**Product**

A six-axis industrial arm that hangs from a gantry over a conveyor, with a head that seams flat glass: it takes the sharp edges off each sheet. We sell it from our catalogue to glass shops, which fit it over a line they already own.

**Why**

- Operators now seam cut sheets by hand, with cuts, dust and uneven edges.
- The floor beside the line is taken, so the arm must work from above.

**Work**

- Float glass, 600 × 700 × 6 mm.
- Upper and lower edges seamed in one pass.
- The conveyor's suction cups hold the sheet 100 to 200 mm above its belts, with the edge within 1 mm of its called position.

**Arm targets**

- Payload 50 kg at the tool face, head included.
- Load moment 200 N m across the wrist and 125 N m about the tool axis.
- Reach 2,050 mm from the vertical axis to the wrist centre.
- Turns 180° either way about the vertical axis.
- Speed 175°/s on the three main axes, 250°/s on the next two and 355°/s at the tool.
- Repeatability ±0.1 mm.
- Mass with head at most 650 kg, set by the gantry.

**Fits to**

- Gantry: four M20 bolts on a 440 mm square, 2,100 mm above the conveyor belts.
- Tool face: ISO 9409-1-100-6-M8, so that shops can fit other tools.
- Dust extraction: a 55 mm hose from the gantry.
- Supply: 400 V three-phase, through our control cabinet.

**Environment and safety**

- Glass dust and splashes: IP54.
- Works inside an interlocked fence.
- If control is lost at full speed, the arm must stop at the end of its travel without damage to its castings.

**Volume**

- 200 a year.

## Design

**What the brief loads**

The worst case for the shoulder is the arm stretched level. A moment of 200 N m from 50 kg puts the load 0.41 m beyond the wrist centre. I estimate 85 kg for the upper arm, 75 kg for the elbow with its motors, 27 kg for the forearm and 13 kg for the wrist. About the shoulder that gives 9.81 × (85 × 0.45 + 75 × 0.9 + 27 × 1.4 + 13 × 1.95 + 50 × 2.31) ≈ 2,800 N m. About the elbow it is roughly 1,000 N m.

The vertical axis's drive lifts no weight. It works only against inertia, about 600 kg m² when stretched. At 175°/s (3.05 rad/s) that is 0.5 × 600 × 3.05² = 2.8 kJ, which the end stop must absorb.

**Link lengths under a 2,100 mm ceiling**

The shoulder stands 150 mm out and 565 mm down. The upper arm is 870 mm. The forearm is 1,016 mm with a 170 mm offset, 1,030 mm on the diagonal. Together, 150 + 870 + 1,030 = 2,050 mm. At work the flange points down and the sheet lies 157 mm above the belts.

A forked upper arm would hold the elbow from both sides. Its second leg would have to pass outside the elbow motor, whose back is 213 mm from the middle plane. I use a single-sided arm instead, with its outer face 225 mm from that plane and the forearm in the plane. The price is twist, so the arm is a closed hollow box with walls of about 12 mm. The hand hole at its root is round, because a corner there would start a crack.

**Where the wrist motors go**

Motors in the wrist would need no long shafts. Three of them weigh 13.5 kg, and 1.03 m further out they would add 136 N m at the shoulder, nearly half of the margin there. They stand on the elbow's rear wall instead and drive three nested shafts. A 40 mm tube turns J4, a 28 mm tube turns J5 and a 12 mm bar turns J6.

The bar runs in two needle bearings at each end. The free span of about 670 mm would whirl near 3,200 rpm, and the bar needs about 2,510 rpm. The nested shafts couple the axes, and the controller corrects for that.

**Torque and speed, axis by axis**

Backlash settles the reducers. One arcminute at 2,050 mm is 0.6 mm, so a planetary gearbox with 3 arcminutes would lose 1.8 mm. All six axes use cycloidal reducers with their own main bearings.

- J1: 30 N m motor, 124:1, limited by its reducer to 1,900 N m rated and 4,000 peak. The peak brings the stretched arm to speed in 600 × 3.05 / 4,000 = 0.46 s.
- J2: 30 × 121 × 0.85 ≈ 3,080 N m against 2,800.
- J3: 14 × 121 × 0.85 ≈ 1,440 N m against 1,000.
- J4 and J5: 4 × 120 × 0.65 = 312, taken as 300 N m against 200.
- J6: 170 N m, limited by its reducer, against 125.

The large motors run to 4,000 rpm, and J1 needs 175 / 6 × 124 = 3,620. The wrist motors run to 5,500 rpm. J5 needs most, about 5,080, when J4 turns at full speed as well.

The J2 reducer holds the arm by 21 M12 screws. With about 70 kN each, friction carries 21 × 70 kN × 0.15 × 0.1 m ≈ 22 kN m, against a peak of 7. One dowel only sets the angle.

**Stopping a full turn**

A fixed stop cannot allow ±180°. A 30 mm dog meeting a 30 mm block at a radius of about 215 mm costs 16°. So the turret's dog pushes a slider along a slot in the base, and the stop comes at about ±182°. A crash damper on the slider then folds at 90 kN over 60 mm, which takes 5.4 kJ. It is replaced after a crash.

The damper must take more than the arm's 2.8 kJ. The rotor's 0.005 kg m² at 124:1 and the centre gear's 0.08 at 36.6:1 count as about 185 kg m² at the axis, which adds 0.9 kJ. One that folds at 50 kN would take 3.0 kJ, too little for these 3.7 even with the drive cut. A motor still pushing at 4,000 N m adds 4,000 × 0.06 / 0.215 = 1.1 kJ. That makes 4.8 kJ in all. J2 and J3 land on urethane buffers just past their ranges.

**Seaming both edges at once**

One abrasive belt would need two laps. A rigid grooved wheel takes both edges, but a 1 mm error in the sheet's place becomes a hard cut or none. Two crossed belts, one at 54° and one at 37° to the sheet, take one edge each.

Each belt runs at 80 mm × π × 2,800 rpm = 11.7 m/s under 150 N. The glass bends it aside by 2 mm, about 380 mm along a 450 mm run, which presses it with 150 × 2 × (1/380 + 1/70) ≈ 5 N. A 1 mm error changes that to between 3 and 8 N. The belts cut about 33 mm to either side of the tool axis, so backlash in J6 hardly moves them. Printed cups enclose the crossing, and the extraction hose draws from them.

**Pieces and processes at 200 a year**

This volume suits sand casting, machining and laser cutting.

- Base, turret and wrist housing are ductile iron. Upper arm, elbow housing, forearm and wrist fork are A356 aluminium, because their weight loads the shoulder. The castings have 1.5° of draft, and their joint faces are milled.
- Spur gears are 16MnCr5, turned, hobbed and carburised, then ground where they fit.
- The J5 tube's ends and the J1 stop's dog and slider are 42CrMo4.
- The arm's sheet covers and brackets are laser-cut steel, folded where needed.
- The head's frame is 15 mm 6061 plate.

Servomotors with brakes and absolute encoders, reducers, mitre gears, bearings, seals, belt motors and tensioners are bought.

**Leads and hose**

Fourteen leads pass through a fixed pipe of 70 mm bore on the J1 axis. They twist over 0.7 m, so 180° makes 257° a metre, and the cable allows 360°. Ten go on inside the upper arm and cross the elbow in a free bow of conduit between two swivel glands. The dust hose runs outside, along the arm.

**Assembly and service**

The stop slider goes into the base first. The turret follows with the J1 reducer, then J2's reducer and the upper arm, the elbow, the forearm with its nested shafts, the wrist and its motors. Harness, covers and grease come next, and the head last.

Connectors and batteries are reached from the side of the base. The wiring room's lid faces the gantry, so opening it means lowering the arm. For a belt change its dust cup comes off, at the front after the hood and the guard, and the tensioner swings back by hand.

**Check against the brief**

- Payload 50 kg: met on rated torque at every axis but J2, where it isn't shown: about 9% is left on estimated masses. These must be worked out from the finished castings, and the arm lightened if they come out higher. The tilting load on the main reducers' bearings is to be tested.
- Load moments: met, 300 and 170 N m available against 200 and 125.
- Reach: met, 2,050 mm.
- Turn of ±180°: met for arm and harness, with the stop at about ±182°. The dust hose's free loop is to be tested over the full turn.
- Speeds: met, with at most 3,620 rpm of 4,000 on the main axes and 5,080 of 5,500 on the wrist.
- Repeatability ±0.1 mm: to be tested.
- Mass: met, an estimated 560 kg of arm and 25 kg of head, 585 of 650; the dampers and stops still to come must fit in the rest.
- Gantry bolts, tool face, hose and supply: met, with M20 holes on a 440 mm square, six M8 on a 100 mm circle, a 55 mm hose and 400 V drives.
- Sheet 100 to 200 mm above the belts: missed below about 125 mm, because the head hangs about 120 mm under the glass and would touch the conveyor. It must end at least 25 mm higher, with a smaller lower pulley on the rear belt and the frame cut back round it; the belt's life on that pulley is to be tested.
- Both edges in one pass: met in layout; edge quality, also with the sheet 1 mm out of place, is to be tested.
- IP54: gaskets, O-rings and lip seals are in place; to be tested.
- Interlocked fence: not in the model; its interlock must act on the two-channel stop circuit in our cabinet.
- Stop at full speed: missed on every axis but J1. The stretched arm has about 450 kg m² about the shoulder, so 0.5 × 450 × 3.05² = 2.1 kJ. Stopping that within 10 mm, half the buffer's height, takes about 210 kN, and the castings would meet. J3 has about 130 kg m², so 0.6 kJ over the same 10 mm takes 60 kN, or 48 MPa on its 40 mm buffer, which is also too much. Both need crash dampers instead, with a stroke worked out for that energy plus the drive's inertia, its push and the arm's weight, which may cost some of their range, but no more than 10° at the ends near the work: there J2 stands at −74° of −90° and J3 at −55° of −75°. J5 has no end stop, so past its range the fork would strike the wrist housing's neck; it needs a buffered stop at either end, whose stroke, place beside the neck and cost in range are to be worked out. J4 and J6 have no stops either and would tear the hose and head leads, so each needs a stop at either end of its range with these fitted, on J6 a trailing one as on J1. On J1 the damper takes 5.4 kJ against 4.8, even with the motor still pushing at 4,000 N m. Its own peak would push with 68 × 124 × 0.85 ≈ 7,200 N m and make that 5.7, so the limit must be set in the amplifier itself; the dog, slider, reducers and castings are to be tested at its 90 kN.

A trade-off I accept:

- With hose and head leads fitted, J4 is held to ±90° and J6 to ±180°, so laps must be planned to unwind.

Still open:

- With the arm laid right back, the conduit leans on the J1 motor cover and would chafe. It needs a guide that holds it off, or a wear sleeve.
- Stretched straight down, the arm would reach the conveyor. The controller holds it above a floor limit, but not once control is lost, so a separate safety-rated limit must cut the drives, at a height that allows for the run-on.

The model below doesn't yet have the shorter head, the crash dampers of J2 and J3, the stops of J4, J5 and J6 or the conduit's guide or sleeve. It can't be released until all four are in.

design.py (build123d, millimetres) builds the pieces and their assembly, and ends with product, the parts list, where each made piece names the folder of its shop programs. Its other words: bodies: what moves as one, the first standing still; joins: how the copies of a body hold; joints: a tree, each at 0 in the pose drawn; flexible: thin and springy; stops: copies that meet at the end of a range; couples: gears, screws, belts and cables; followers: pushed along until they touch; cables: drawn only; order: each copy with the way it comes from, and how far; show: about six seconds of the product at work; stands: false if it is held, hung or bolted down; mounted: what a wall, door or bench holds; prop: only held or worked on; pushed: stays until it is moved on; bends: pressed aside as the other moves; yearly: how many are made in a year; spec: the ratings, loads, sizes and flows of such a product; drives: what moves each axis; tools: tool points with their payload; tolerances: datums, sizes and fits that matter, by piece. Part 1 of 6:

FILE: design.py
"""Six-axis arm of the 50 kg, 2050 mm class, hung from a gantry, with a crossed-belt head that seams flat glass."""

import math
from collections import defaultdict, namedtuple
from contextlib import contextmanager
from functools import cache

from build123d import *


# ---------------------------------------------------------------- kinds of feature
# side: the way that a face looks; level: its coordinate; spots: the two other coordinates, in the order x, y, z.
Holes = namedtuple("Holes", "name side level spots d depth kind through sunk cone turned tilted", defaults=("drill", False, None, 0, 0, 0))  # sunk: counterbore d, depth; cone: countersink d; turned: about z; tilted: about y
Seat = namedtuple("Seat", "name side level spot size depth fit", defaults=(False,))  # size: d, or width, height, corner radius
Flat = namedtuple("Flat", "name side level spot size over hole root tilted", defaults=(8, 0, 0, 0))  # over: how high the metal is cleared above it; root: radius at the foot of its wall
Groove = namedtuple("Groove", "name side level spot size wide deep")  # in a face; size: its middle line
Panel = namedtuple("Panel", "corners holes windows flanges", defaults=((), (), ()))  # corners: x, y and a radius; holes: x, y, d
Flange = namedtuple("Flange", "start end angle panel radius", defaults=(1,))  # the metal lies to the left of start to end; radius: inside, in thicknesses
Gear = namedtuple("Gear", "module teeth low high backlash", defaults=(0.1,))  # backlash: taken off each tooth
Key = namedtuple("Key", "width height in_shaft in_hub length", defaults=(0,))  # DIN 6885


def polar(radius, angle, centre=(0, 0)):
    return centre[0] + radius * math.cos(math.radians(angle)), centre[1] + radius * math.sin(math.radians(angle))


def ring(radius, count, first=0, centre=(0, 0)):
    return [polar(radius, first + 360 * k / count, centre) for k in range(count)]


def about(centre, spots):
    return [(centre[0] + x, centre[1] + y) for x, y in spots]


def mirrored(*spots):
    return [(way * x, y) for x, y in spots for way in (1, -1)]


def sector(radius, half, middle=0, centre=(0, 0)):
    """A wedge from a centre, so many degrees to either side of a direction."""
    return [centre, *(polar(radius, middle + way * half, centre) for way in (-1, 1))]


def oblong(x0, y0, x1, y1, radius=0):
    return [(x0, y0, radius), (x1, y0, radius), (x1, y1, radius), (x0, y1, radius)]


def leaf(width, length, **more):
    return Panel(oblong(0, 0, width, length), **more)


def sized(spots, d):
    return [(x, y, d) for x, y in spots]


# ---------------------------------------------------------------- standards and fits
PITCH = {4: 0.7, 5: 0.8, 6: 1, 8: 1.25, 10: 1.5, 12: 1.75, 16: 2}
TAP_DRILL = {4: 3.3, 5: 4.2, 6: 5, 8: 6.8, 10: 8.5, 12: 10.2, 16: 14}
CLEAR = {4: 4.5, 5: 5.5, 6: 6.6, 8: 9, 10: 11, 12: 13.5, 20: 24}
HEAD_D = {4: 7, 5: 8.5, 6: 10, 8: 13, 10: 16, 12: 18}  # ISO 4762
SOCKET = {4: 3, 5: 4, 6: 5, 8: 6, 10: 8, 12: 10}
SUNK_HEAD = 22.4  # ISO 10642 M10
KEYS = {5: Key(5, 5, 3, 2.3), 8: Key(8, 7, 4, 3.3), 10: Key(10, 8, 5, 3.3)}  # of the motors
LOW_KEY, SMALL_KEY = Key(8, 5, 3.1, 2, 20), Key(4, 4, 2.5, 1.8, 28)  # the low form suits hollow shafts; both bear under 60 MPa at the wrist's peak torques
CIRCLIPS = {12: (1, 11.5, 1.1), 25: (1.2, 23.9, 1.3), 40: (1.75, 37.5, 1.85)}  # DIN 471: thickness, groove diameter and width
BEARINGS = {"3001": (12, 28, 12), "6001": (12, 28, 8), "6001-2RS": (12, 28, 8), "6005-2RS": (25, 47, 12), "6805": (25, 37, 7), "6808": (40, 52, 7), "6819": (95, 120, 13), "6820": (100, 125, 13)}
SLIP, WIDE_SLIP = 0.015, 0.03  # off the radius of a pilot or a shaft that is pushed in, and of a wide pilot
SNUG, TIGHT, PRESSED = 0.005, 0.006, 0.015  # on the radius of a bearing's shaft; of its bore; of a pin's seat
EASY = 0.008  # play on the radius of a bearing's other seat: only one ring is pressed, so the balls keep their clearance
LEAD = 0.5  # lead-in chamfer
DRAFT = 1.5
STOCK = 3
FINE_BACKLASH = 0.03  # of the gears in the wrist, which leaves J6 1.6 arcmin; a gear shop hones the flanks of all spur gears after carburising
SHEET = 2
O_RING_CORD, GROOVE_DEEP, GROOVE_TURNED, GROOVE_MILLED = 2.5, 2, 3.4, 3  # squeezed by a fifth
THIN_CORD, THIN_GROOVE_DEEP, THIN_GROOVE_WIDE = 1.5, 1.2, 2  # in the faces of the J4 and J5 carriers, outside the screws, whose heads lie in the grease


def o_ring_bore(pilot):
    return math.floor(pilot - 2 * GROOVE_DEEP)


def o_groove(r, z):
    """The corners of an O-ring's groove in a pilot, with z rising."""
    root, half = o_ring_bore(round(2 * r)) / 2, GROOVE_TURNED / 2
    return [(r, z - half), (root, z - half), (root, z + half), (r, z + half)]


# ---------------------------------------------------------------- axes
CEILING = 2100  # mounting face above the belts of the conveyor
SHOULDER_OUT, SHOULDER_UP = 150, 565
UPPER_ARM, ELBOW_OFFSET, FOREARM, FLANGE_OUT = 870, 170, 1016, 175
POSE = {"J1": 90, "J2": -74, "J3": -55, "J4": 0, "J5": 71, "J6": -10}
RANGE = {"J1": (-180, 180), "J2": (-90, 135), "J3": (-75, 215), "J4": (-360, 360), "J5": (-125, 125), "J6": (-360, 360)}
CENTRE, J2_AT, J3_AT, J4_AT = (0, 0), (SHOULDER_OUT, SHOULDER_UP), (0, UPPER_ARM), (0, ELBOW_OFFSET)
# J2 and J3 end on urethane buffers, which land squarely within two degrees past the range; the drives' peak torque presses them with 14 to 17 MPa.
Buffer = namedtuple("Buffer", "d high stud")
J2_BUFFER, J3_BUFFER, BUFFER_STUD = Buffer(50, 20, 10), Buffer(40, 20, 8), 12

# ---------------------------------------------------------------- servomotors and reducers
Servo = namedtuple("Servo", "square flange pilot circle screw length cap_d cap shaft reach key end_screw")
BIG_SERVO = Servo(174, 18, 114.3, 200, 12, 195, 96, 45, 32, 50, 10, 10)  # 4.5 kW, 30 N m
MID_SERVO = Servo(130, 12, 110, 145, 8, 190, 70, 40, 24, 45, 8, 6)  # 3 kW, 14 N m
SMALL_SERVO = Servo(90, 10, 80, 100, 6, 150, 46, 30, 14, 30, 5, 5)  # 1 kW, 4 N m

# Three-crank cycloidal reducers. z = 0 is the carrier's output face; carrier, body and rim are radii.
Cycloid = namedtuple("Cycloid", "carrier body rim flange length disc module sun planet journal throw pin bore case_screw case_spots out_spots dowel clock")
RING_PINS, CRANK_ANGLES, OUTPUT_FLANGE, PLANET_WIDTH, DISC_GAPS = 40, (90, 210, 330), 32, 12, (0.1, 0.7, 0.1)


def grouped(*rows):
    """Output screws in three groups between the cranks; a row is a radius, a count and the angle from one to the next."""
    return [polar(r, crank - 60 + step * (k - (n - 1) / 2)) for crank in CRANK_ANGLES for r, n, step in rows for k in range(n)]


J1_UNIT = Cycloid(150, 164, 195, (35, 85), 105, 20.7, 2, 54, 48, 30, 2, 6, 96, 12, ring(180, 16, 11.25), grouped((132, 5, 14)), (0, -80), -POSE["J1"])
J2_UNIT = Cycloid(124, 136, 160, (35, 70), 90, 15.7, 2, 18, 54, 32, 2, 5, 42, 10, ring(148, 16, 11.25), grouped((110, 5, 13), (82, 2, 19)), (0, -54), -POSE["J2"])
J3_UNIT = Cycloid(100, 112, 138, (30, 60), 76, 12.7, 1.5, 18, 54, 24, 1.5, 4, 32, 10, ring(125, 16, 11.25), grouped((76, 4, 19)), (0, -54), -POSE["J3"])
OUT_THREAD, OUT_WASHER = 26, (13, 24, 3)  # hardened washers keep the output screws from sinking into the alloy arm
DOG_DOWEL, BIG_DOWEL, HEAD_DOWEL, SMALL_DOWEL = (12, 40), (10, 30), (8, 24), (6, 20)

# Single-crank cycloidal reducers of the wrist, with a hollow keyed crank and a preloaded pair of angular roller bearings between case and carrier.
Compact = namedtuple("Compact", "carrier body rim flange length crank bore pins posts dowel")
WRIST_UNIT = Compact(56, 66, 84, (18, 48), 54, (4, 54), 40, 60, ring(44, 12, 15), (0, 44))
FLANGE_UNIT = Compact(48, 56, 70, (22, 50), 53, (8, 50), 12, 42, ring(33, 3, 90), (0, 39))
WRIST_RATIO, FLANGE_RATIO = WRIST_UNIT.pins, FLANGE_UNIT.pins - 1  # the case turns at J4 and J5, the carrier at J6
COMPACT_THROW, COMPACT_PIN, COMPACT_DISC, COMPACT_LEVELS, COMPACT_POST = 0.6, 1.5, 10.5, (18.1, 29.4), 14
COMPACT_NOSE, COMPACT_SEAL, COMPACT_BEARING, COMPACT_BEARINGS_AT = 8, 4, 6, (12, 40)
WRIST_PILOT, CARRIER_GRIP = 66, 45
DOWEL_PROUD, DOWEL_FLOAT = 7, 0.5  # how far a carrier's dowel stands out of its face, and its room toward and from the axis
CASE_RING, WRIST_CASE_RING, WRIST_FACE_RING, FLANGE_FACE_RING, FLANGE_OUT_RING = 6, 51, 100, 114, 46  # O-rings: two places on pilots, three bores in faces
WRIST_CARRIER_SPOTS, WRIST_CASE_TAPS, WRIST_CASE_HOLES = WRIST_UNIT.posts, ring(76, 8, 22.5), ring(76, 8)  # twelve M8 grip 1300 N m before the dowel bears
FLANGE_CASE_SPOTS, FLANGE_OUT_SPOTS = ring(64, 8, 22.5), ring(39, 6)


def crank_radius(unit):
    return unit.module * (unit.sun + unit.planet) / 2


def motor_spots(motor, centre=CENTRE):
    return ring(motor.circle / 2, 4, 45, centre)


def dowel_slot(side, level, spot, d):
    """The pilot centres a reducer's carrier; its one dowel only clocks it, between the flanks of a radial slot"""
    return Seat("dowel slot", side, level, spot, (d + 2 * SLIP, d + 2 * DOWEL_FLOAT, d / 2), DOWEL_PROUD + 1, True)


def gauge_hole(side, level, spot):
    """Each joint has one in either link: a two-pin gauge drops into the pair at the angle where the encoder is zeroed"""
    return Holes("gauge hole", side, level, [spot], 5, 8, "ream")


# ---------------------------------------------------------------- base: z = 0 is the mounting face, the connectors look to -x
FOOT_X, FOOT_Y, FOOT_TOP, FOOT_UNDER = 535, 550, 34, 4
ANCHORS = mirrored((220, 220), (220, -220))  # four M20
DRUM_R, DRUM_WALL, BASE_CEILING, J1_FACE, BASE_TOP = 205, 16, 155, 185, 190
BOX_FACE, BOX_HALF, BOX_MID = -294, 183, 86  # the connector box, whose roof houses J1's stop
ROOM_HALF, ROOM_ROOF, BULKHEAD, TRUNK_D, TRUNK_AT = 150, 126, -212, 63, 78  # the drum's wall shuts its wiring room, and the harness leaves by a seal in it
WIRING_ROOM = [(BOX_FACE + 16, -ROOM_HALF, 12), (-156, -ROOM_HALF, 12), (BULKHEAD, -60, 100), (BULKHEAD, 60, 100), (-156, ROOM_HALF, 12), (BOX_FACE + 16, ROOM_HALF, 12)]
PLATE_SPOTS, WINDOW_X, WINDOW_Y = about((0, BOX_MID), mirrored((40, -66), (40, 66), (120, -66), (120, 66))), 112, 57
PIPE_D, PIPE_BORE, PIPE_TOP, PIPE_SPOTS = 80, 70, 384, ring(56, 4, 45)
PIPE_SEAT, PIPE_RING_AT, EARTH_SPOT = 90, BASE_CEILING + 10, (-70, -70)
# J1's grease is pumped in at the turret, rises through the hanging reducer and its open crank bearings, and leaves by a ring groove above them
GREASE_RING, OUTLET_ANGLE, OUTLET_AT = crank_radius(J1_UNIT), CRANK_ANGLES[2], 170
BASE_OUTLET = [Holes("J1 grease outlet", "+X", DRUM_R - 4, [(0, OUTLET_AT)], *size, turned=OUTLET_ANGLE) for size in ((12, 16, "tap"), (TAP_DRILL[12], DRUM_R - 4 - GREASE_RING))]
LID_T, LID_SEAT, GASKET_T, GASKET_FITTED = 3, 10, 1.5, 1.2  # a lid shuts the underside
BASE_LID_SPOTS = ring(201, 12) + [(x, way * (ROOM_HALF + 9)) for x in (-180, -260) for way in (-1, 1)] + [(BOX_FACE + 8, y) for y in (-85, 0, 85)]
# J1's trailing stop: the turret's dog pushes a slider along its slot, until the crash damper on its end meets the base two degrees past the range.
# The damper then folds at 90 kN over 60 mm and is replaced: 5.4 kJ, against 4.8 kJ of the stretched and loaded arm at full speed, its drive's inertia and the motor's push
SLIDER_AT, SLIDER_WIDE, SLIDER_LONG, SLIDER_T, SLIDER_HIGH, SLIDER_TRAVEL, SLIDER_PLAY = (-222, 0), 50, 70, 48, 80, 38, 0.3
NOSE_WIDE, NOSE_LONG, STOP_ROOT, DAMPER_D, DAMPER_LONG, DAMPER_STROKE, DAMPER_STUD = 32, 30, 4, 40, 85, 60, 12
DOG_X, DOG_HALF, DOG_HIGH, DOG_FOOT, DOG_TOOTH, DOG_SEAT = (197, 232), 60, 68, 30, 30, J1_FACE + J1_UNIT.flange[1]
DOG_MID = sum(DOG_X) / 2
DOG_SPOTS, DOG_DOWELS = ([(DOG_MID, y), (DOG_MID, -y)] for y in (46, 27))
DOG_CUTS = [*(Flat("foot", "-Z", DOG_SEAT - DOG_FOOT, (DOG_MID, way * (DOG_TOOTH + 60) / 2), (64, 60, 12), DOG_HIGH - DOG_FOOT, root=STOP_ROOT) for way in (1, -1)),
            Holes("screws", "-Z", DOG_SEAT - DOG_FOOT, DOG_SPOTS, CLEAR[12], DOG_FOOT, through=True), Holes("dowel holes", "+Z", DOG_SEAT, DOG_DOWELS, DOG_DOWEL[0] + 2 * SLIP, 21, "ream")]
STOP_SLIDER_CUTS = [*(Flat("ledge", "+Z", SLIDER_T, (way * (NOSE_WIDE + 26) / 2, 0), (26, 96, 12), SLIDER_HIGH - SLIDER_T) for way in (1, -1)),
                    *(Flat("shoulder", "+Z", SLIDER_T, (0, way * (NOSE_LONG + 30) / 2), (60, 30, 12), SLIDER_HIGH - SLIDER_T, root=STOP_ROOT) for way in (1, -1))]
DAMPER_THREADS = [Holes("damper thread", side, way * SLIDER_LONG / 2, [(0, SLIDER_T / 2)], 10, DAMPER_STUD + 3, "tap") for side, way in (("-Y", -1), ("+Y", 1))]
KEEPER_T, KEEPER_SPOTS, NOSE_REACH = 10, about(SLIDER_AT, mirrored(*((39, y) for y in (-150, -60, 0, 60, 150)))), SLIDER_TRAVEL + DAMPER_STROKE + NOSE_LONG / 2 + 8
STOP_KEEPER = Panel(oblong(SLIDER_AT[0] - 55, -170, SLIDER_AT[0] + 55, 170, 10), [], [oblong(SLIDER_AT[0] - NOSE_WIDE / 2 - 1, -NOSE_REACH, SLIDER_AT[0] + NOSE_WIDE / 2 + 1, NOSE_REACH, 4)])
STOP_KEEPER_CUTS = [Holes("screws", "+Z", KEEPER_T, KEEPER_SPOTS, CLEAR[10], KEEPER_T, through=True, cone=SUNK_HEAD)]
BASE_JIG_CUTS = [Holes("lifting bracket threads", "+Z", FOOT_TOP, mirrored((160, 245), (160, -245)), 16, FOOT_TOP - FOOT_UNDER, "tap", True),  # for the fork pockets that raise it to the gantry
                 *(Holes("stop block threads", "+X", DRUM_R - 4, mirrored((18, 172)), 12, 20, "tap", turned=angle) for angle in (-90, -45, 45, 90)),  # where a cell narrows J1's range
                 *BASE_OUTLET, gauge_hole("-Y", 4 - DRUM_R, (0, 172))]
TOOLING_HOLES = Holes("tooling holes", "+Z", FOOT_TOP, [(x, way * y) for x, y in ((-164, 210), (-120, 225), (120, 225), (240, 160)) for way in (1, -1)], 9, FOOT_TOP - FOOT_UNDER, through=True)
ANCHOR_HOLES = Holes("anchor holes", "+Z", FOOT_TOP, ANCHORS, CLEAR[20], FOOT_TOP + STOCK, through=True, sunk=(44, 2))
CONNECTOR_WINDOW = Seat("connector window", "-X", BOX_FACE, (0, BOX_MID), (2 * WINDOW_X, 2 * WINDOW_Y, 12), 28)
BASE_CUTS = [
    *(Flat("mounting pad", "-Z", 0, spot, 96) for spot in ANCHORS),
    Flat("lid seat", "-Z", LID_SEAT, CENTRE, 424, 8),
    Flat("lid seat under the box", "-Z", LID_SEAT, (-205, 0), (250, 2 * ROOM_HALF + 44, 26), 8),
    Holes("lid screws", "-Z", LID_SEAT, BASE_LID_SPOTS, 5, 9.5, "tap"),
    Flat("screw face", "-Z", BASE_CEILING, CENTRE, 296, 6, 80),
    Seat("pipe seat", "-Z", BASE_CEILING, CENTRE, PIPE_SEAT, J1_FACE - BASE_CEILING + 1, True),
    Holes("pipe screws", "-Z", BASE_CEILING, PIPE_SPOTS, 6, 12, "tap"),
    Holes("earth screw", "-Z", BASE_CEILING, [EARTH_SPOT], 6, 13, "tap"),
    Flat("top face", "+Z", BASE_TOP, CENTRE, 410, 5, 80),
    Flat("box roof", "+Z", BASE_TOP, (-195, 0), (250, 2 * BOX_HALF + 34, 26), 5),
    Seat("reducer pilot", "+Z", BASE_TOP, CENTRE, 2 * J1_UNIT.carrier, BASE_TOP - J1_FACE, True),
    Groove("grease groove", "+Z", J1_FACE, CENTRE, 2 * GREASE_RING, 12, 4),
    Seat("vent of the reducer's bore", "+Z", J1_FACE, (70, 0), (68, 5, 2.49), 2),
    Holes("grease way", "+Z", J1_FACE, [polar(GREASE_RING, OUTLET_ANGLE)], 10, J1_FACE - OUTLET_AT),
    Holes("reducer screws", "+Z", J1_FACE, J1_UNIT.out_spots, CLEAR[12], J1_FACE - BASE_CEILING, through=True),
    dowel_slot("+Z", J1_FACE, J1_UNIT.dowel, BIG_DOWEL[0]),
    Seat("slider's slot", "+Z", BASE_TOP, SLIDER_AT, (SLIDER_WIDE + 2 * SLIDER_PLAY, SLIDER_LONG + 2 * (SLIDER_TRAVEL + DAMPER_LONG), 6.5), SLIDER_T + SLIDER_PLAY),
    Holes("keeper screws", "+Z", BASE_TOP, KEEPER_SPOTS, 10, 23, "tap"),
    ANCHOR_HOLES,
    Flat("connector face", "-X", BOX_FACE, (0, 92), (2 * BOX_HALF + 20, 232, 10)),
    CONNECTOR_WINDOW,
    Seat("harness seal seat", "-X", BULKHEAD - 4, (0, TRUNK_AT), TRUNK_D, 34),
    Holes("plate screws", "-X", BOX_FACE, PLATE_SPOTS, 6, 12.5, "tap"),
]
PLATE_T, SOCKET_SPOTS, BATTERY_AT, BATTERY_SIZE = 4, [CENTRE, (-54, 0)], (71, 0), 74
SOCKET_PITCHES, SOCKET_BACK = (130, 103), 14  # heavy-duty connector housings: size 24B for power, 16B for signals
SOCKET_SCREWS = {pitch: mirrored((16, pitch / 2), (16, -pitch / 2)) for pitch in SOCKET_PITCHES}
BATTERY_SPOTS = about(BATTERY_AT, [(0, 42), (0, -42)])
CONNECTOR_PLATE = Panel(oblong(-129, -74, 129, 74, 6), sized(about((0, -BOX_MID), PLATE_SPOTS), CLEAR[6]),
                        [[(x, y, 3) for x, y in about(BATTERY_AT, ring((BATTERY_SIZE + 1) / math.sqrt(2), 4, 45))],
                         *(oblong(x - 17.5, 8.5 - pitch / 2, x + 17.5, pitch / 2 - 8.5, 2) for (x, _), pitch in zip(SOCKET_SPOTS, SOCKET_PITCHES))])
CONNECTOR_PLATE_CUTS = [Holes("battery box screws", "+Z", PLATE_T, BATTERY_SPOTS, 4, PLATE_T, "tap", True),
                        Holes("socket screws", "+Z", PLATE_T, [s for at, pitch in zip(SOCKET_SPOTS, SOCKET_PITCHES) for s in about(at, SOCKET_SCREWS[pitch])], 4, PLATE_T, "tap", True)]
CONNECTOR_GASKET = CONNECTOR_PLATE._replace(windows=[oblong(-WINDOW_X, -WINDOW_Y, WINDOW_X, WINDOW_Y, 12)])
CABLE_PIPE = [(PIPE_BORE / 2, BASE_CEILING - 6, 2), (65, BASE_CEILING - 6, LEAD), (65, BASE_CEILING), (PIPE_SEAT / 2 - WIDE_SLIP, BASE_CEILING), *o_groove(PIPE_SEAT / 2 - WIDE_SLIP, PIPE_RING_AT),
              (PIPE_SEAT / 2 - WIDE_SLIP, BASE_CEILING + 20, 1), (PIPE_D / 2, BASE_CEILING + 20), (PIPE_D / 2, PIPE_TOP, 1.5), (PIPE_BORE / 2, PIPE_TOP, 1.5)]
CABLE_PIPE_CUTS = [Holes("screws", "-Z", BASE_CEILING - 6, PIPE_SPOTS, CLEAR[6], 6, through=True)]


def lid_edge(radius, half, end):
    """A line round the drum and the connector box."""
    leaves = 175 - math.degrees(math.asin(half / radius))
    drum = [(*polar(radius / math.cos(math.radians(leaves / 4)), leaves * k / 4), radius - 1) for k in (-3, -1, 1, 3)]
    waist = (radius - half * math.sin(math.radians(leaves))) / math.cos(math.radians(leaves))
    return [*drum, (waist, half, 20), (end, half, 16), (end, -half, 16), (waist, -half, 20)]


BASE_LID = Panel(lid_edge(210, ROOM_HALF + 18, BOX_FACE + 1), sized(BASE_LID_SPOTS, CLEAR[5]))
BASE_GASKET = Panel(BASE_LID.corners, BASE_LID.holes + sized([CENTRE], 384), [WIRING_ROOM])

# ---------------------------------------------------------------- turret: the base's z, x toward the shoulder
TURRET_FACE = DOG_SEAT
SKIRT_R, RIM_R, RIM_LOW, RIM_HIGH, DECK = 203, 250, 304, 320, 380
J1_PINION, CENTRE_GEAR = Gear(3, 25, 26, 52), Gear(3, 85, 330, 352)
J1_BEARING_AT, SUN_BEARING_AT, J1_MOTOR_ANGLE = 354, J1_UNIT.length - BEARINGS["6819"][2], 205
J1_MOTOR_AT = polar(J1_PINION.module * (J1_PINION.teeth + CENTRE_GEAR.teeth) / 2, J1_MOTOR_ANGLE)
END_SCREW_WELL_R, END_SCREW_WELL_FLOOR = 16, 309  # the head of the pinion's end screw turns in a well in the gear room's floor
SHOULDER_R, J2_FACE, J2_MOTOR_FACE = 166, 85, -94
SHOULDER_FACE = J2_FACE - J2_UNIT.flange[1]
TUNNEL_X, TUNNEL_TOP, TUNNEL_MOUTH, TUNNEL_END = (-138, -16), 446, 66, 236
TUNNEL_SPOTS = [(-126, 346), (-28, 346), (-126, 420), (-28, 420)]
COVER_HALF, COVER_DEEP, COVER_FOOT, COVER_HIGH, COVER_PITCH = 94, 156, 18, 256, 96  # cover of the J1 motor
COVER_SCREW = COVER_HALF + 3 * SHEET + COVER_FOOT / 2 + 1
J1_COVER_SPOTS = about(J1_MOTOR_AT, mirrored((COVER_PITCH / 2, COVER_SCREW), (COVER_PITCH / 2, -COVER_SCREW)))
J1_NIPPLE, J2_NIPPLE, J2_OUTLET = (30, 95), polar(112, -90, J2_AT), polar(112, 90, J2_AT)
J1_DRAIN = Holes("J1 grease drain", "-Y", -198, [(-150, 340)], 6, 18, "tap", True)
DECK_STUD = Holes("harness clamp thread", "-X", -19, [(0, 612)], 8, 13, "tap")  # on the shoulder drum, far up J1's axis
RIM_HOLES = Holes("tooling holes", "+Z", RIM_HIGH + 10, [polar(232, angle) for angle in (60, 138, 266, 320)], 9, 34, through=True)
TURRET_JIG_CUTS = [RIM_HOLES, J1_DRAIN, DECK_STUD, *(Holes("equipment threads", "+Z", TUNNEL_TOP + 4, [(x, 128), (x, 170)], 8, 17, "tap", through) for x, through in ((-123, False), (-43, True)))]
SHOULDER_STUD = Holes("buffer thread", "+Z", 372, [(-99, 112)], J2_BUFFER.stud, BUFFER_STUD + 3, "tap", tilted=RANGE["J2"][1] + 2 - 90)  # square to the arm's pad at J2's forward end
SHOULDER_SEAT = Flat("notch for the buffer", "+Y", 80, (SHOULDER_STUD.spots[0][0], SHOULDER_STUD.level + 15), (104, 30, 12), 70, tilted=SHOULDER_STUD.tilted)
TURRET_GAUGES = [gauge_hole("-Y", -SKIRT_R, (0, TURRET_FACE + 10)), gauge_hole("+X", SHOULDER_OUT + SHOULDER_R, (0, SHOULDER_UP))]
TURRET_CUTS = [
    Flat("J1 reducer face", "-Z", TURRET_FACE, CENTRE, 2 * SKIRT_R + 14, 12, 310),
    Seat("J1 reducer pilot", "-Z", TURRET_FACE, CENTRE, 2 * J1_UNIT.body, 20, True),
    Seat("centre gear bearing seat", "-Z", J1_BEARING_AT + 3, CENTRE, BEARINGS["6820"][1] + 2 * EASY, 10, True),
    Seat("inner ring relief", "-Z", J1_BEARING_AT + 13, CENTRE, 116, 1),
    Seat("pipe seal seat", "-Z", J1_BEARING_AT + 14, CENTRE, 100, 24, True),
    Holes("J1 reducer screws", "-Z", TURRET_FACE, J1_UNIT.case_spots, 12, 23, "tap"),
    Flat("stop dog's pad", "-Z", DOG_SEAT, (DOG_MID, 0), (64, 2 * DOG_HALF + 30, 12), 12),
    Holes("stop dog's screws", "-Z", DOG_SEAT, DOG_SPOTS, 12, 23, "tap"),
    Holes("stop dog's dowels", "-Z", DOG_SEAT, DOG_DOWELS, DOG_DOWEL[0] - 2 * PRESSED, 21, "ream"),
    Flat("J2 reducer face", "+Y", SHOULDER_FACE, J2_AT, 2 * SHOULDER_R + 4, 5, 250),
    Seat("J2 reducer pilot", "+Y", SHOULDER_FACE, J2_AT, 2 * J2_UNIT.body, 20, True),
    Holes("J2 reducer screws", "+Y", SHOULDER_FACE, about(J2_AT, J2_UNIT.case_spots), 10, 23, "tap"),
    Flat("tunnel end", "+Y", TUNNEL_END, (-77, 385), (150, 150, 10), 20),
    Holes("back plate screws", "+Y", TUNNEL_END, TUNNEL_SPOTS, 6, 15, "tap"),
    SHOULDER_SEAT,
    Flat("J2 motor face", "-Y", J2_MOTOR_FACE, J2_AT, 290, 5, 100),
    Seat("J2 motor pilot", "-Y", J2_MOTOR_FACE, J2_AT, BIG_SERVO.pilot, 14, True),
    Holes("J2 motor screws", "-Y", J2_MOTOR_FACE, motor_spots(BIG_SERVO, J2_AT), 12, 20, "tap"),
    Holes("J2 grease ports", "-Y", J2_MOTOR_FACE, [J2_NIPPLE, J2_OUTLET], 6, 9, "tap"),
    Holes("J2 grease ways", "-Y", J2_MOTOR_FACE, [J2_NIPPLE, J2_OUTLET], 5, 54),
    Flat("J1 motor face", "+Z", DECK, (J1_MOTOR_AT[0] - 10, J1_MOTOR_AT[1] - 4), (230, 264, 26), 12),
    Seat("J1 motor pilot", "+Z", DECK, J1_MOTOR_AT, BIG_SERVO.pilot, 14, True),
    Holes("J1 motor screws", "+Z", DECK, motor_spots(BIG_SERVO, J1_MOTOR_AT), 12, 15, "tap"),
    Holes("J1 cover screws", "+Z", DECK, J1_COVER_SPOTS, 6, 12, "tap"),
    Flat("J1 grease pad", "+Z", DECK, J1_NIPPLE, 26, 10),
    Holes("J1 grease inlet", "+Z", DECK, [J1_NIPPLE], 6, 24, "tap", True),
    Flat("lifting lug", "+Z", 362, (-183, 108), (64, 60, 12), 14),
    Holes("lifting eye thread", "+Z", 362, [(-183, 105)], 16, 29, "tap"),
]
SUN_SPIGOT_R, SUN_SPIGOT = 49, 5
CENTRE_GEAR_BLANK = [(43, CENTRE_GEAR.low + SUN_SPIGOT + 1), (SUN_SPIGOT_R, CENTRE_GEAR.low + SUN_SPIGOT + 1), (SUN_SPIGOT_R, CENTRE_GEAR.low, LEAD), (130.5, CENTRE_GEAR.low), (130.5, CENTRE_GEAR.high),
                     (54, CENTRE_GEAR.high), (54, J1_BEARING_AT), (50 + SNUG, J1_BEARING_AT), (50 + SNUG, J1_BEARING_AT + 13, LEAD), (43, J1_BEARING_AT + 13, LEAD)]
SUN_SPOTS = ring(72, 6)
CENTRE_GEAR_CUTS = [Holes("sun screws", "+Z", CENTRE_GEAR.high, SUN_SPOTS, CLEAR[8], 22, through=True, sunk=(15, 10))]

# ---------------------------------------------------------------- upper arm: origin on J2, z toward J3
HUB_R, HUB_INNER, HUB_FACE, SPINE_FACE = 148, 78, 109, 172
BEAM_HALF, BEAM_ROOT, ARM_FACE, ARM_WALL, END_R = 84, 112, 225, 12, 118
SPINE_HALF, RAMP_FOOT = 48, 44  # the spine is a closed box that rises from the hub cover to the beam's outer face
SPINE_ROOF = SPINE_FACE - 6  # inside, under the edge of the hub cover
J3_FACE, END_INNER, END_FLOOR = 175, 168, 195
# The harness crosses J3 in a conduit, which stands off in a free bow between two swivel glands: one on the arm's inner face, one on the elbow
ARM_EXIT, GLAND_FACE, GLAND_WAY, GLAND_FLANGE, GLAND_T, GLAND_LONG, GLAND_SPOTS = 450, 110, 46, (84, 60, 8), 6, 40, mirrored((33, 0))
ARM_STUD = Holes("harness clamp thread", "+Y", HUB_FACE + 6, [(0, 195)], 8, 14, "tap")
HAND_HOLE = 90  # over that clamp, under the root cover
ROOT_SPOTS = mirrored((63, 135), (63, 254))
HUB_SPOTS = mirrored((50, 0), (118, -58), (74, -112))
END_SPOTS = mirrored((33, 965), (91, 911), (101, 815), (101, 757), (68, 751))
END_PLUG = (-60, 905)
J2_LUG_FACE, J2_PAD_FACE, J2_PAD_AT = 100, 107, (SHOULDER_STUD.spots[0][1], 212)  # the pad meets the turret's buffer
ARM_BUFFER_STUD = Holes("buffer thread", "-X", -95, [(125, 262)], J2_BUFFER.stud, BUFFER_STUD + 3, "tap")
ARM_TOOLING = [Holes("tooling holes", "+Y", HUB_FACE + 8, mirrored((105, 90), (20, 195)), 9, 46, through=True), Holes("tooling holes", "+Y", END_FLOOR + 8, mirrored((50, 780), (72, 798)), 9, 43, through=True)]
ARM_JIG_CUTS = [gauge_hole("+X", HUB_R, (96, 0)), gauge_hole("+X", END_R, (185, UPPER_ARM))]
ARM_CUTS = [
    Flat("hub face", "-Y", HUB_INNER, CENTRE, 2 * HUB_R + 8, 9),
    Seat("J2 reducer pilot", "-Y", HUB_INNER, CENTRE, 2 * J2_UNIT.carrier, J2_FACE - HUB_INNER, True),
    dowel_slot("-Y", J2_FACE, J2_UNIT.dowel, BIG_DOWEL[0]),
    Flat("elbow face", "-Y", END_INNER, J3_AT, 2 * END_R + 44, 14),
    Seat("J3 reducer pilot", "-Y", END_INNER, J3_AT, 2 * J3_UNIT.carrier, J3_FACE - END_INNER, True),
    dowel_slot("-Y", J3_FACE, (0, UPPER_ARM + J3_UNIT.dowel[1]), BIG_DOWEL[0]),
    Flat("gland pad", "-Y", GLAND_FACE, (0, ARM_EXIT), (116, 76, 12), 6),
    Holes("gland screws", "-Y", GLAND_FACE, about((0, ARM_EXIT), GLAND_SPOTS), 6, 12, "tap"),
    Flat("root cover face", "+Y", ARM_FACE, (0, 184), (224, 172, 26), 7),
    Flat("hub cover face", "+Y", SPINE_FACE, (0, RAMP_FOOT - 103), (310, 202, 26), 7),
    *(Flat("screw seat", "+Y", HUB_FACE, spot, OUT_WASHER[1] + 2, SPINE_FACE - HUB_FACE + 2) for spot in J2_UNIT.out_spots),
    Holes("J2 output screws", "+Y", HUB_FACE, J2_UNIT.out_spots, CLEAR[12], HUB_FACE - J2_FACE, through=True),
    Holes("root cover screws", "+Y", ARM_FACE, ROOT_SPOTS, 6, 12, "tap"),
    Holes("hub cover screws", "+Y", SPINE_FACE, HUB_SPOTS, 6, 12, "tap"),
    Flat("end cover face", "+Y", ARM_FACE, (0, 872), (290, 266, 26), 7),
    Seat("screw pocket", "+Y", ARM_FACE, J3_AT, 180, ARM_FACE - END_FLOOR),
    Holes("J3 output screws", "+Y", END_FLOOR, about(J3_AT, J3_UNIT.out_spots), CLEAR[12], END_FLOOR - J3_FACE, through=True),
    Holes("end cover screws", "+Y", ARM_FACE, END_SPOTS, 6, 12, "tap"),
]
ROOT_COVER = Panel(oblong(-74, 122, 74, 267, 8), sized(ROOT_SPOTS, CLEAR[6]))
END_COVER = Panel([(-110, 741, 5), (110, 741, 5), (110, 980, 109), (-110, 980, 109)], sized(END_SPOTS, CLEAR[6]) + sized([END_PLUG], 14))
GROMMET_HOLE = 52
HUB_COVER = Panel([(-84, -141, 120), (84, -141, 120), (136, -50, 8), (44, 20, 20), (44, RAMP_FOOT - 4, 5), (-44, RAMP_FOOT - 4, 5), (-44, 20, 20), (-136, -50, 8)], sized(HUB_SPOTS, CLEAR[6]) + sized([CENTRE], GROMMET_HOLE))

# The slanting cover that takes the harness from the turret's tunnel to the shoulder axis, in the turret's x and z.
BACK_T, PILLAR, PILLAR_LONG = 6, 60, 75
BACK_FACE = TUNNEL_END + BACK_T
CABLE_COVER_FACE = BACK_FACE + PILLAR + SHEET
CABLE_COVER_EDGE = [(-130, 366), (-16, 358), (168, 556), (142, 664), (-72, 442), (-130, 442)]
CABLE_COVER_SPOTS = [(-104, 384), (22, 520), (134, 634)]
STRIP_SPOTS, STRIP_WINDOW = [(14, 22), (136, 22)], oblong(28, 13, 122, 31, 5)  # a strip on its lower wall shuts a slot through which the leads are inspected
CABLE_COVER_STRIP = Panel(oblong(2, 4, 148, 40, 4), sized(STRIP_SPOTS, CLEAR[6]))
GROMMET_SPOTS, BACK_CLAMP_AT = [(-64, 401), (136, 564)], (60, 505)
BACK_PLATE_CUTS = [Holes("pillar threads", "+Z", BACK_T, CABLE_COVER_SPOTS, 6, BACK_T, "tap", True), Holes("harness clamp thread", "+Z", BACK_T, [BACK_CLAMP_AT], 8, BACK_T, "tap", True)]

# ---------------------------------------------------------------- elbow housing: origin on J3, x along the forearm
ELBOW_R, ELBOW_PARTING, WEB_INNER, ELBOW_SIDE, ELBOW_BACK, J3_MOTOR_FACE = 142, 106, 100, 113, -122, 17
ELBOW_FACE = J3_FACE - J3_UNIT.flange[1]
MOTOR_WALL, GEARBOX_FRONT, GEARBOX_TOP, ADAPTER_PILOT, J4_FACE = 80, 190, 282, 150, 207
WRIST_MODULE, WRIST_STAGE, WRIST_GEAR_WIDTH = 2, 2, 14
PINION_TEETH = {"J4": 27, "J5": 24, "J6": 21}  # the wheels are stepped, so each pinion passes clear of those behind its own
WRIST_MOTOR_ANGLE = {"J4": 52, "J5": 130, "J6": 216}  # about the forearm, from +y
WRIST_MOTOR_AT = {axis: polar(WRIST_MODULE * (1 + WRIST_STAGE) * PINION_TEETH[axis] / 2, angle, J4_AT) for axis, angle in WRIST_MOTOR_ANGLE.items()}
WHEEL_AT = {"J4": 149, "J5": 132, "J6": 101}  # where the teeth of each wheel begin
ADAPTER_SPOTS = ring(94, 8, 22.5)
WEB_SPOTS, WEB_RIB, RIB_TOP = [(-178, 108), (-128, 138), (-45, 188)], ((-108, 150), 31, 296, 18), ELBOW_SIDE + 2  # the cover's screws lie in a rib along the web's edge
# The faces of J3's two buffers, like the flanks of the arm's lug, point at the axis.
STOP_R, STOP_Y, STOP_TOP, STOP_HALF, STOP_MID = 168, 137, 157, 16, 90 - sum(RANGE["J3"]) / 2
ARM_STOP_HALF, STOP_BACK = 180 - (RANGE["J3"][1] - RANGE["J3"][0]) / 2 - STOP_HALF - 2, J3_BUFFER.high - 1
STOP_SEAT = polar(ELBOW_PARTING, 90 - DRAFT, polar(-STOP_BACK, -DRAFT))[0]  # the lug's flank, which leans by the draft
STOP_STUDS = [Holes("buffer thread", "+X", STOP_SEAT, [(STOP_Y, -way * STOP_R)], J3_BUFFER.stud, BUFFER_STUD + 2, "tap", turned=DRAFT, tilted=-STOP_MID - way * (STOP_HALF + 90)) for way in (1, -1)]
FIN_TOP, FIN_SPOT = 334, (97, 86)
J3_NIPPLE, J3_OUTLET, GEARBOX_NIPPLE, GEARBOX_OUTLET = (0, -84), (-80, 30), (135, 200), (148, 72)
ELBOW_GLAND_AT, ELBOW_GLAND_OUT = (-162, -8), 122  # on a bracket beside the J3 motor
CONDUIT_FOOT_SPOTS = [(-80, ELBOW_GLAND_AT[1] + way * 16) for way in (1, -1)]
COVER_TAB_SPOTS = [(100, 165), (100, 235)]
JUNCTION_AT, JUNCTION_SIZE, JUNCTION_DEEP, JUNCTION_SPOTS = (20, 196), (64, 50, 4), 30, mirrored((23, 0))  # where the head's leads unplug from the arm
WEB_HOLES = [Holes("equipment thread", "+Y", ELBOW_SIDE, [(62, 201)], 8, ELBOW_SIDE - WEB_INNER, "tap", True),
             Holes("cover screws", "+Y", RIB_TOP, WEB_SPOTS, CLEAR[6], RIB_TOP - WEB_INNER, through=True, sunk=(11, 8))]
ELBOW_CUTS = [
    Flat("J3 reducer face", "+Y", ELBOW_FACE, CENTRE, 2 * ELBOW_R + 2, 5, 200),
    Seat("J3 reducer pilot", "+Y", ELBOW_FACE, CENTRE, 2 * J3_UNIT.body, 16, True),
    Holes("J3 reducer screws", "+Y", ELBOW_FACE, J3_UNIT.case_spots, 10, 23, "tap"),
    Holes("equipment threads", "+Y", ELBOW_SIDE, [(80, 157), (82, 176), (87, 196), (82, 219)], 8, 13, "tap"),
    *WEB_HOLES,
    Flat("J3 motor face", "-Y", J3_MOTOR_FACE, (-18, -18), (184, 184, 10), 5),
    Seat("J3 motor pilot", "-Y", J3_MOTOR_FACE, CENTRE, MID_SERVO.pilot, 12, True),
    Holes("J3 motor screws", "-Y", J3_MOTOR_FACE, motor_spots(MID_SERVO), 8, 20, "tap"),
    Holes("conduit bracket screws", "-Y", J3_MOTOR_FACE, CONDUIT_FOOT_SPOTS, 6, 13, "tap"),
    Holes("J3 grease ports", "-Y", J3_MOTOR_FACE, [J3_NIPPLE, J3_OUTLET], 6, 9, "tap"),
    Holes("J3 grease ways", "-Y", J3_MOTOR_FACE, [J3_NIPPLE, J3_OUTLET], 5, 59),
    Holes("gearbox grease ports", "-Y", ELBOW_BACK, [GEARBOX_NIPPLE, GEARBOX_OUTLET], 6, 22, "tap", True),
    Holes("cover tab screws", "-Y", ELBOW_BACK, COVER_TAB_SPOTS, 6, 10, "tap"),
    Flat("adapter face", "+X", GEARBOX_FRONT, (-12, 155), (272, 320, 10), 9),
    Seat("adapter pilot", "+X", GEARBOX_FRONT, J4_AT, ADAPTER_PILOT, 12, True),
    Holes("adapter screws", "+X", GEARBOX_FRONT, about(J4_AT, ADAPTER_SPOTS), 8, 16, "tap"),
    Flat("upper motor pad", "-X", MOTOR_WALL, (-32, 255), (256, 210, 32), 10),
    Flat("lower motor pad", "-X", MOTOR_WALL, (-75, 130), (170, 170, 32)),
    *(Seat("motor pilot", "-X", MOTOR_WALL, spot, SMALL_SERVO.pilot, 22, True) for spot in WRIST_MOTOR_AT.values()),
    Holes("motor screws", "-X", MOTOR_WALL, [s for spot in WRIST_MOTOR_AT.values() for s in motor_spots(SMALL_SERVO, spot)], 6, 12, "tap"),
]
ELBOW_JIG_CUTS = [Holes("cable clamp thread", "+Z", FIN_TOP, [FIN_SPOT], 8, 14, "tap"), *STOP_STUDS, gauge_hole("-Z", -ELBOW_R, (0, 95)), gauge_hole("+Z", GEARBOX_TOP + 2, (175, 0))]
ADAPTER_RING_AT = GEARBOX_FRONT - 4
J4_ADAPTER = [(28, GEARBOX_FRONT - 8), (ADAPTER_PILOT / 2 - WIDE_SLIP, GEARBOX_FRONT - 8, 1), *o_groove(ADAPTER_PILOT / 2 - WIDE_SLIP, ADAPTER_RING_AT), (ADAPTER_PILOT / 2 - WIDE_SLIP, GEARBOX_FRONT),
              (103, GEARBOX_FRONT), (103, GEARBOX_FRONT + 11, 1), (84, GEARBOX_FRONT + 11), (84, J4_FACE, 1), (WRIST_PILOT / 2, J4_FACE, LEAD), (WRIST_PILOT / 2, J4_FACE - 5), (28, J4_FACE - 5)]
J4_ADAPTER_CUTS = [Holes("housing screws", "+Z", GEARBOX_FRONT + 11, ADAPTER_SPOTS, CLEAR[8], 11, through=True), Holes("reducer screws", "+Z", J4_FACE, WRIST_CARRIER_SPOTS, 8, 17, "tap"),
                   dowel_slot("+Z", J4_FACE, WRIST_UNIT.dowel, SMALL_DOWEL[0])]

# ---------------------------------------------------------------- forearm: the elbow's x, on the J4 axis
FOREARM_REAR = J4_FACE + WRIST_UNIT.flange[1]
COLLAR_FRONT, WRIST_JOINT, JOINT_R, JOINT_T, TUBE_WALL = 323, 860, 70, 15, 8
JOINT_CIRCLE, JOINT_ANGLES = 64, (0, 30, 90, 150, 180, 210, 270, 330)  # where a straight driver passes the knuckle
BOSS_TURN, HOSE_BOSSES, CORD_BOSSES, BOSS_FACE = 22.5, (405, 745), (380, 720), 76
NECK_FLANGE_D, NECK_FLANGE_T = 90, 5
# A bulkhead in front of the J4 reducer keeps its grease out of the forearm, with a DIN 3760 lip seal on the nose of the J4 tube
FOREARM_PILOT, NOSE_SEAL_D, NOSE_SEAL_WIDE, NOSE_SEAL_DEEP, NOSE_WAY_R, FOREARM_BULKHEAD_T = 7, 62, 7, 10, 27, 15
FOREARM_BULKHEAD = FOREARM_REAR + FOREARM_PILOT
NOSE_SEAL_FLOOR = FOREARM_BULKHEAD + NOSE_SEAL_DEEP
FOREARM_CUTS = [
    Flat("reducer face", "-X", FOREARM_REAR, CENTRE, 176, 7, 100),
    Seat("reducer pilot", "-X", FOREARM_REAR, CENTRE, 2 * WRIST_UNIT.body, FOREARM_PILOT, True),
    Seat("seal seat", "-X", FOREARM_BULKHEAD, CENTRE, NOSE_SEAL_D, NOSE_SEAL_DEEP, True),
    Holes("reducer screws", "-X", FOREARM_REAR, ring(76, 8, 22.5), CLEAR[6], COLLAR_FRONT - FOREARM_REAR, through=True),
    Flat("wrist face", "+X", WRIST_JOINT, CENTRE, 148, 7, 60),
    Seat("cartridge seat", "+X", WRIST_JOINT, CENTRE, NECK_FLANGE_D, NECK_FLANGE_T, True),
    Holes("wrist screws", "+X", WRIST_JOINT, [polar(JOINT_CIRCLE, angle - BOSS_TURN) for angle in JOINT_ANGLES], 6, JOINT_T, "tap", True),
    *(Flat("hose boss", "+Y", BOSS_FACE, (x, 0), 40, 5) for x in HOSE_BOSSES),
    Holes("hose clamp threads", "+Y", BOSS_FACE, [(x, 0) for x in HOSE_BOSSES], 8, 12, "tap"),
    *(Flat("cable boss", "+Z", BOSS_FACE, (x, 0), 40, 5) for x in CORD_BOSSES),
    Holes("cable clamp threads", "+Z", BOSS_FACE, [(x, 0) for x in CORD_BOSSES], 8, 12, "tap"),
]
FOREARM_BACK_FACES = [Flat("collar screw face", "+X", COLLAR_FRONT, CENTRE, 176, 8, 140), Flat("wrist flange", "-X", WRIST_JOINT - JOINT_T, CENTRE, 148, 8, 115)]
FOREARM_JIG_CUTS = [gauge_hole("+Z", WRIST_UNIT.rim, (FOREARM_REAR + 12, 0))]

# ---------------------------------------------------------------- wrist housing: origin at the wrist centre, x along the forearm
WRIST_FACE, WRIST_FLANGE_T = WRIST_JOINT - FOREARM, 11
JOINT_SPOTS = [polar(JOINT_CIRCLE, angle) for angle in JOINT_ANGLES]
NECK_R, NECK_BORE, KNUCKLE_R, KNUCKLE_HALF = 41, 66, 54, 42
# On the near side a lip seal shuts the knuckle, outside the bearing and in the same bore; it runs on the cross cartridge
KNUCKLE_SEAL_WIDE = 5
KNUCKLE_NEAR = KNUCKLE_HALF + KNUCKLE_SEAL_WIDE
KNUCKLE_OUTLET = Holes("grease outlet", "+X", KNUCKLE_R, [CENTRE], 6, 22, "tap", True)
WRIST_JIG_CUTS = [KNUCKLE_OUTLET, gauge_hole("+Z", KNUCKLE_R, CENTRE)]
WRIST_BACK_FACE = Flat("screw face", "+X", WRIST_FACE + WRIST_FLANGE_T, CENTRE, 148, 8, 115)

WRIST_CUTS = [
    Flat("forearm face", "-X", WRIST_FACE, CENTRE, 148, 7, 56),
    Seat("cartridge bore", "-X", WRIST_FACE, CENTRE, NECK_BORE, 46, True),
    Holes("forearm screws", "-X", WRIST_FACE, JOINT_SPOTS, CLEAR[6], WRIST_FLANGE_T, through=True),
    Flat("reducer face", "-Y", -KNUCKLE_HALF, CENTRE, 2 * KNUCKLE_R + 4, 6, 56),
    Seat("reducer pilot", "-Y", -KNUCKLE_HALF, CENTRE, WRIST_PILOT, 39, True),
    Holes("reducer screws", "-Y", -KNUCKLE_HALF, WRIST_CARRIER_SPOTS, 8, 17, "tap"),
    dowel_slot("-Y", -KNUCKLE_HALF, WRIST_UNIT.dowel, SMALL_DOWEL[0]),
    Flat("bearing face", "+Y", KNUCKLE_NEAR, CENTRE, 2 * KNUCKLE_R + 4, 6),
    Seat("bearing seat", "+Y", KNUCKLE_NEAR, CENTRE, BEARINGS["6808"][1] - 2 * TIGHT, 7 + KNUCKLE_SEAL_WIDE, True),
    Seat("mitre way", "+Y", KNUCKLE_HALF - 7, CENTRE, 48, 12),
]

# ---------------------------------------------------------------- wrist fork: origin at the wrist centre, z toward the tool
LEG_INNER, FAR_LEG_R, NEAR_LEG_R, NEAR_LEG_LONG, GEAR_FLOOR, NEAR_FACE = 45, 86, 54, 82, 76, 96
FAR_FACE = -KNUCKLE_HALF - WRIST_UNIT.flange[0]
J6_FACE = 160
FORK_FACE = J6_FACE - FLANGE_UNIT.flange[1]
TRANSFER_GEAR = Gear(1.5, 28, 81, 92, FINE_BACKLASH)
IDLER_AT, IDLER_PIN_DEEP = TRANSFER_GEAR.module * TRANSFER_GEAR.teeth, 16
CROSS_AT = [(0, 0), (0, 2 * IDLER_AT)]
CARTRIDGE_D, CARTRIDGE_SPOTS = BEARINGS["6808"][0], mirrored((27.5, 0))
SIDE_SPOTS = mirrored((22, -39), (45, 2), (45, 46), (42, 90), (16, 124))
SIDE_GROOVE = Groove("O-ring groove", "+Y", NEAR_FACE, (0, IDLER_AT), (72, 156, 35), GROOVE_MILLED, GROOVE_DEEP)
FORK_OUTLET = [Holes("grease outlet", "-Y", -FLANGE_UNIT.rim - 1, [(0, 96)], *size) for size in ((6, 9, "tap"), (5, 55))]
FORK_JIG_CUTS = [*FORK_OUTLET, gauge_hole("-X", -FAR_LEG_R, (FAR_FACE + 6.5, 0)), gauge_hole("-Y", -FLANGE_UNIT.rim - 1, (12, 102))]
FORK_CUTS = [
    Flat("J5 reducer face", "-Y", FAR_FACE, CENTRE, (2 * FAR_LEG_R + 2, 2 * FAR_LEG_R + 2, 26), 15, 120),
    Seat("J5 reducer pilot", "-Y", FAR_FACE, CENTRE, 2 * WRIST_UNIT.body, 18, True),
    Holes("J5 reducer screws", "-Y", FAR_FACE, WRIST_CASE_TAPS, 6, -FAR_FACE - LEG_INNER, "tap", True),
    Flat("cover face", "+Y", NEAR_FACE, (0, 36), (130, 200, 26), 7),
    Seat("gear pocket", "+Y", NEAR_FACE, (0, IDLER_AT), (66, 150, 32), NEAR_FACE - GEAR_FLOOR),
    SIDE_GROOVE,
    Seat("trunnion bore", "+Y", GEAR_FLOOR, CROSS_AT[0], CARTRIDGE_D, 33, True),
    Seat("cartridge bore", "+Y", GEAR_FLOOR, CROSS_AT[1], CARTRIDGE_D, 43, True),
    Seat("mitre room", "+Y", GEAR_FLOOR - 43, CROSS_AT[1], 35, 33),
    Holes("cartridge screws", "+Y", GEAR_FLOOR, [s for at in CROSS_AT for s in about(at, CARTRIDGE_SPOTS)], 4, 9.5, "tap"),
    Holes("idler pin hole", "+Y", GEAR_FLOOR, [(0, IDLER_AT)], 12, IDLER_PIN_DEEP + 1, "ream"),
    Holes("cover screws", "+Y", NEAR_FACE, SIDE_SPOTS, 5, 10.5, "tap"),
    Flat("J6 reducer face", "+Z", FORK_FACE, CENTRE, 2 * FLANGE_UNIT.rim + 3, 28),
    Seat("J6 reducer pilot", "+Z", FORK_FACE, CENTRE, 2 * FLANGE_UNIT.body, 3.5, True),
    Seat("mitre way", "+Z", FORK_FACE - 3.5, CENTRE, 36, 21),
    Holes("J6 reducer screws", "+Z", FORK_FACE, [(x, y) for x, y in FLANGE_CASE_SPOTS if abs(x) < abs(y)], 5, 13.5, "tap"),
    Holes("J6 reducer side screws", "+Z", FORK_FACE, [(x, y) for x, y in FLANGE_CASE_SPOTS if abs(x) > abs(y)], 5, 18, "tap", True),
]
SIDE_T = 5
SIDE_COVER = Panel(oblong(-52, -52, 52, NEAR_LEG_LONG + 52, 51), sized(SIDE_SPOTS, CLEAR[5]))
SIDE_COVER_CUTS = [Holes("wrist grease inlet", "+Z", SIDE_T, [(0, 66)], 6, SIDE_T, "tap", True)]
J5_CAP = [(0, 14), (60, 14), (60, 7), (WRIST_UNIT.body, 7), (WRIST_UNIT.body, 0, LEAD), (WRIST_UNIT.rim, 0, LEAD), (WRIST_UNIT.rim, 8, 1), (69, 8), (69, 18, 5), (0, 18)]
J5_CAP_CUTS = [Holes("reducer screws", "+Z", 8, WRIST_CASE_HOLES, CLEAR[6], 8, through=True)]

# Tool flange to ISO 9409-1-100-6-M8; z = 0 is the tool face.
TOOL_SPOTS, TOOL_DOWEL, TOOL_PILOT = ring(50, 6, 30), polar(50, 60), 63
FLANGE_T = FLANGE_OUT - J6_FACE
TOOL_FLANGE = [(0, -FLANGE_T), (FLANGE_UNIT.carrier, -FLANGE_T), (FLANGE_UNIT.carrier, -21, LEAD), (57.5, -21), (57.5, -30), (62.5, -30, LEAD), (62.5, 0, 1), (TOOL_PILOT / 2, 0, LEAD), (TOOL_PILOT / 2, -6), (0, -6)]
TOOL_FLANGE_CUTS = [Holes("reducer screws", "+Z", 0, FLANGE_OUT_SPOTS, CLEAR[6], FLANGE_T, through=True, sunk=(11, 7)),
                    Holes("tool screws", "+Z", 0, TOOL_SPOTS, 8, 10, "tap"), Holes("dowel hole", "+Z", 0, [TOOL_DOWEL], 8, 8, "ream"),
                    dowel_slot("-Z", -FLANGE_T, (0, -FLANGE_UNIT.dowel[1]), SMALL_DOWEL[0])]
TOOL_GAUGE = gauge_hole("+X", 62.5, (0, -8))

# ---------------------------------------------------------------- the wrist's drive line
Mitre = namedtuple("Mitre", "module teeth width bore hub back")  # back: from the apex to the hub's end
BIG_MITRE, SMALL_MITRE = Mitre(2, 30, 11, 25, WRIST_UNIT.bore - 2 * SLIP, 62), Mitre(1.5, 20, 7, 12, 22, 26)
SHIM, SPACER, END_FLOAT = 0.5, 2, 0.1  # shims and spacers are picked by thickness, to set each mitre's mesh and each shaft's float
MITRE_PIN, MITRE_SCREW, MITRE_KEY, MITRE_BORE_FROM = 21.5, 41, 51, 30
MITRE_COLLAR_R, MITRE_COLLAR = 24, KNUCKLE_HALF + WRIST_UNIT.crank[0] - SHIM
NECK_FRONT = -BIG_MITRE.back - SPACER
NECK_REAR, NECK_RING_AT, CROSS_RING_AT = WRIST_FACE - NECK_FLANGE_T, WRIST_FACE + 10, GEAR_FLOOR - 14
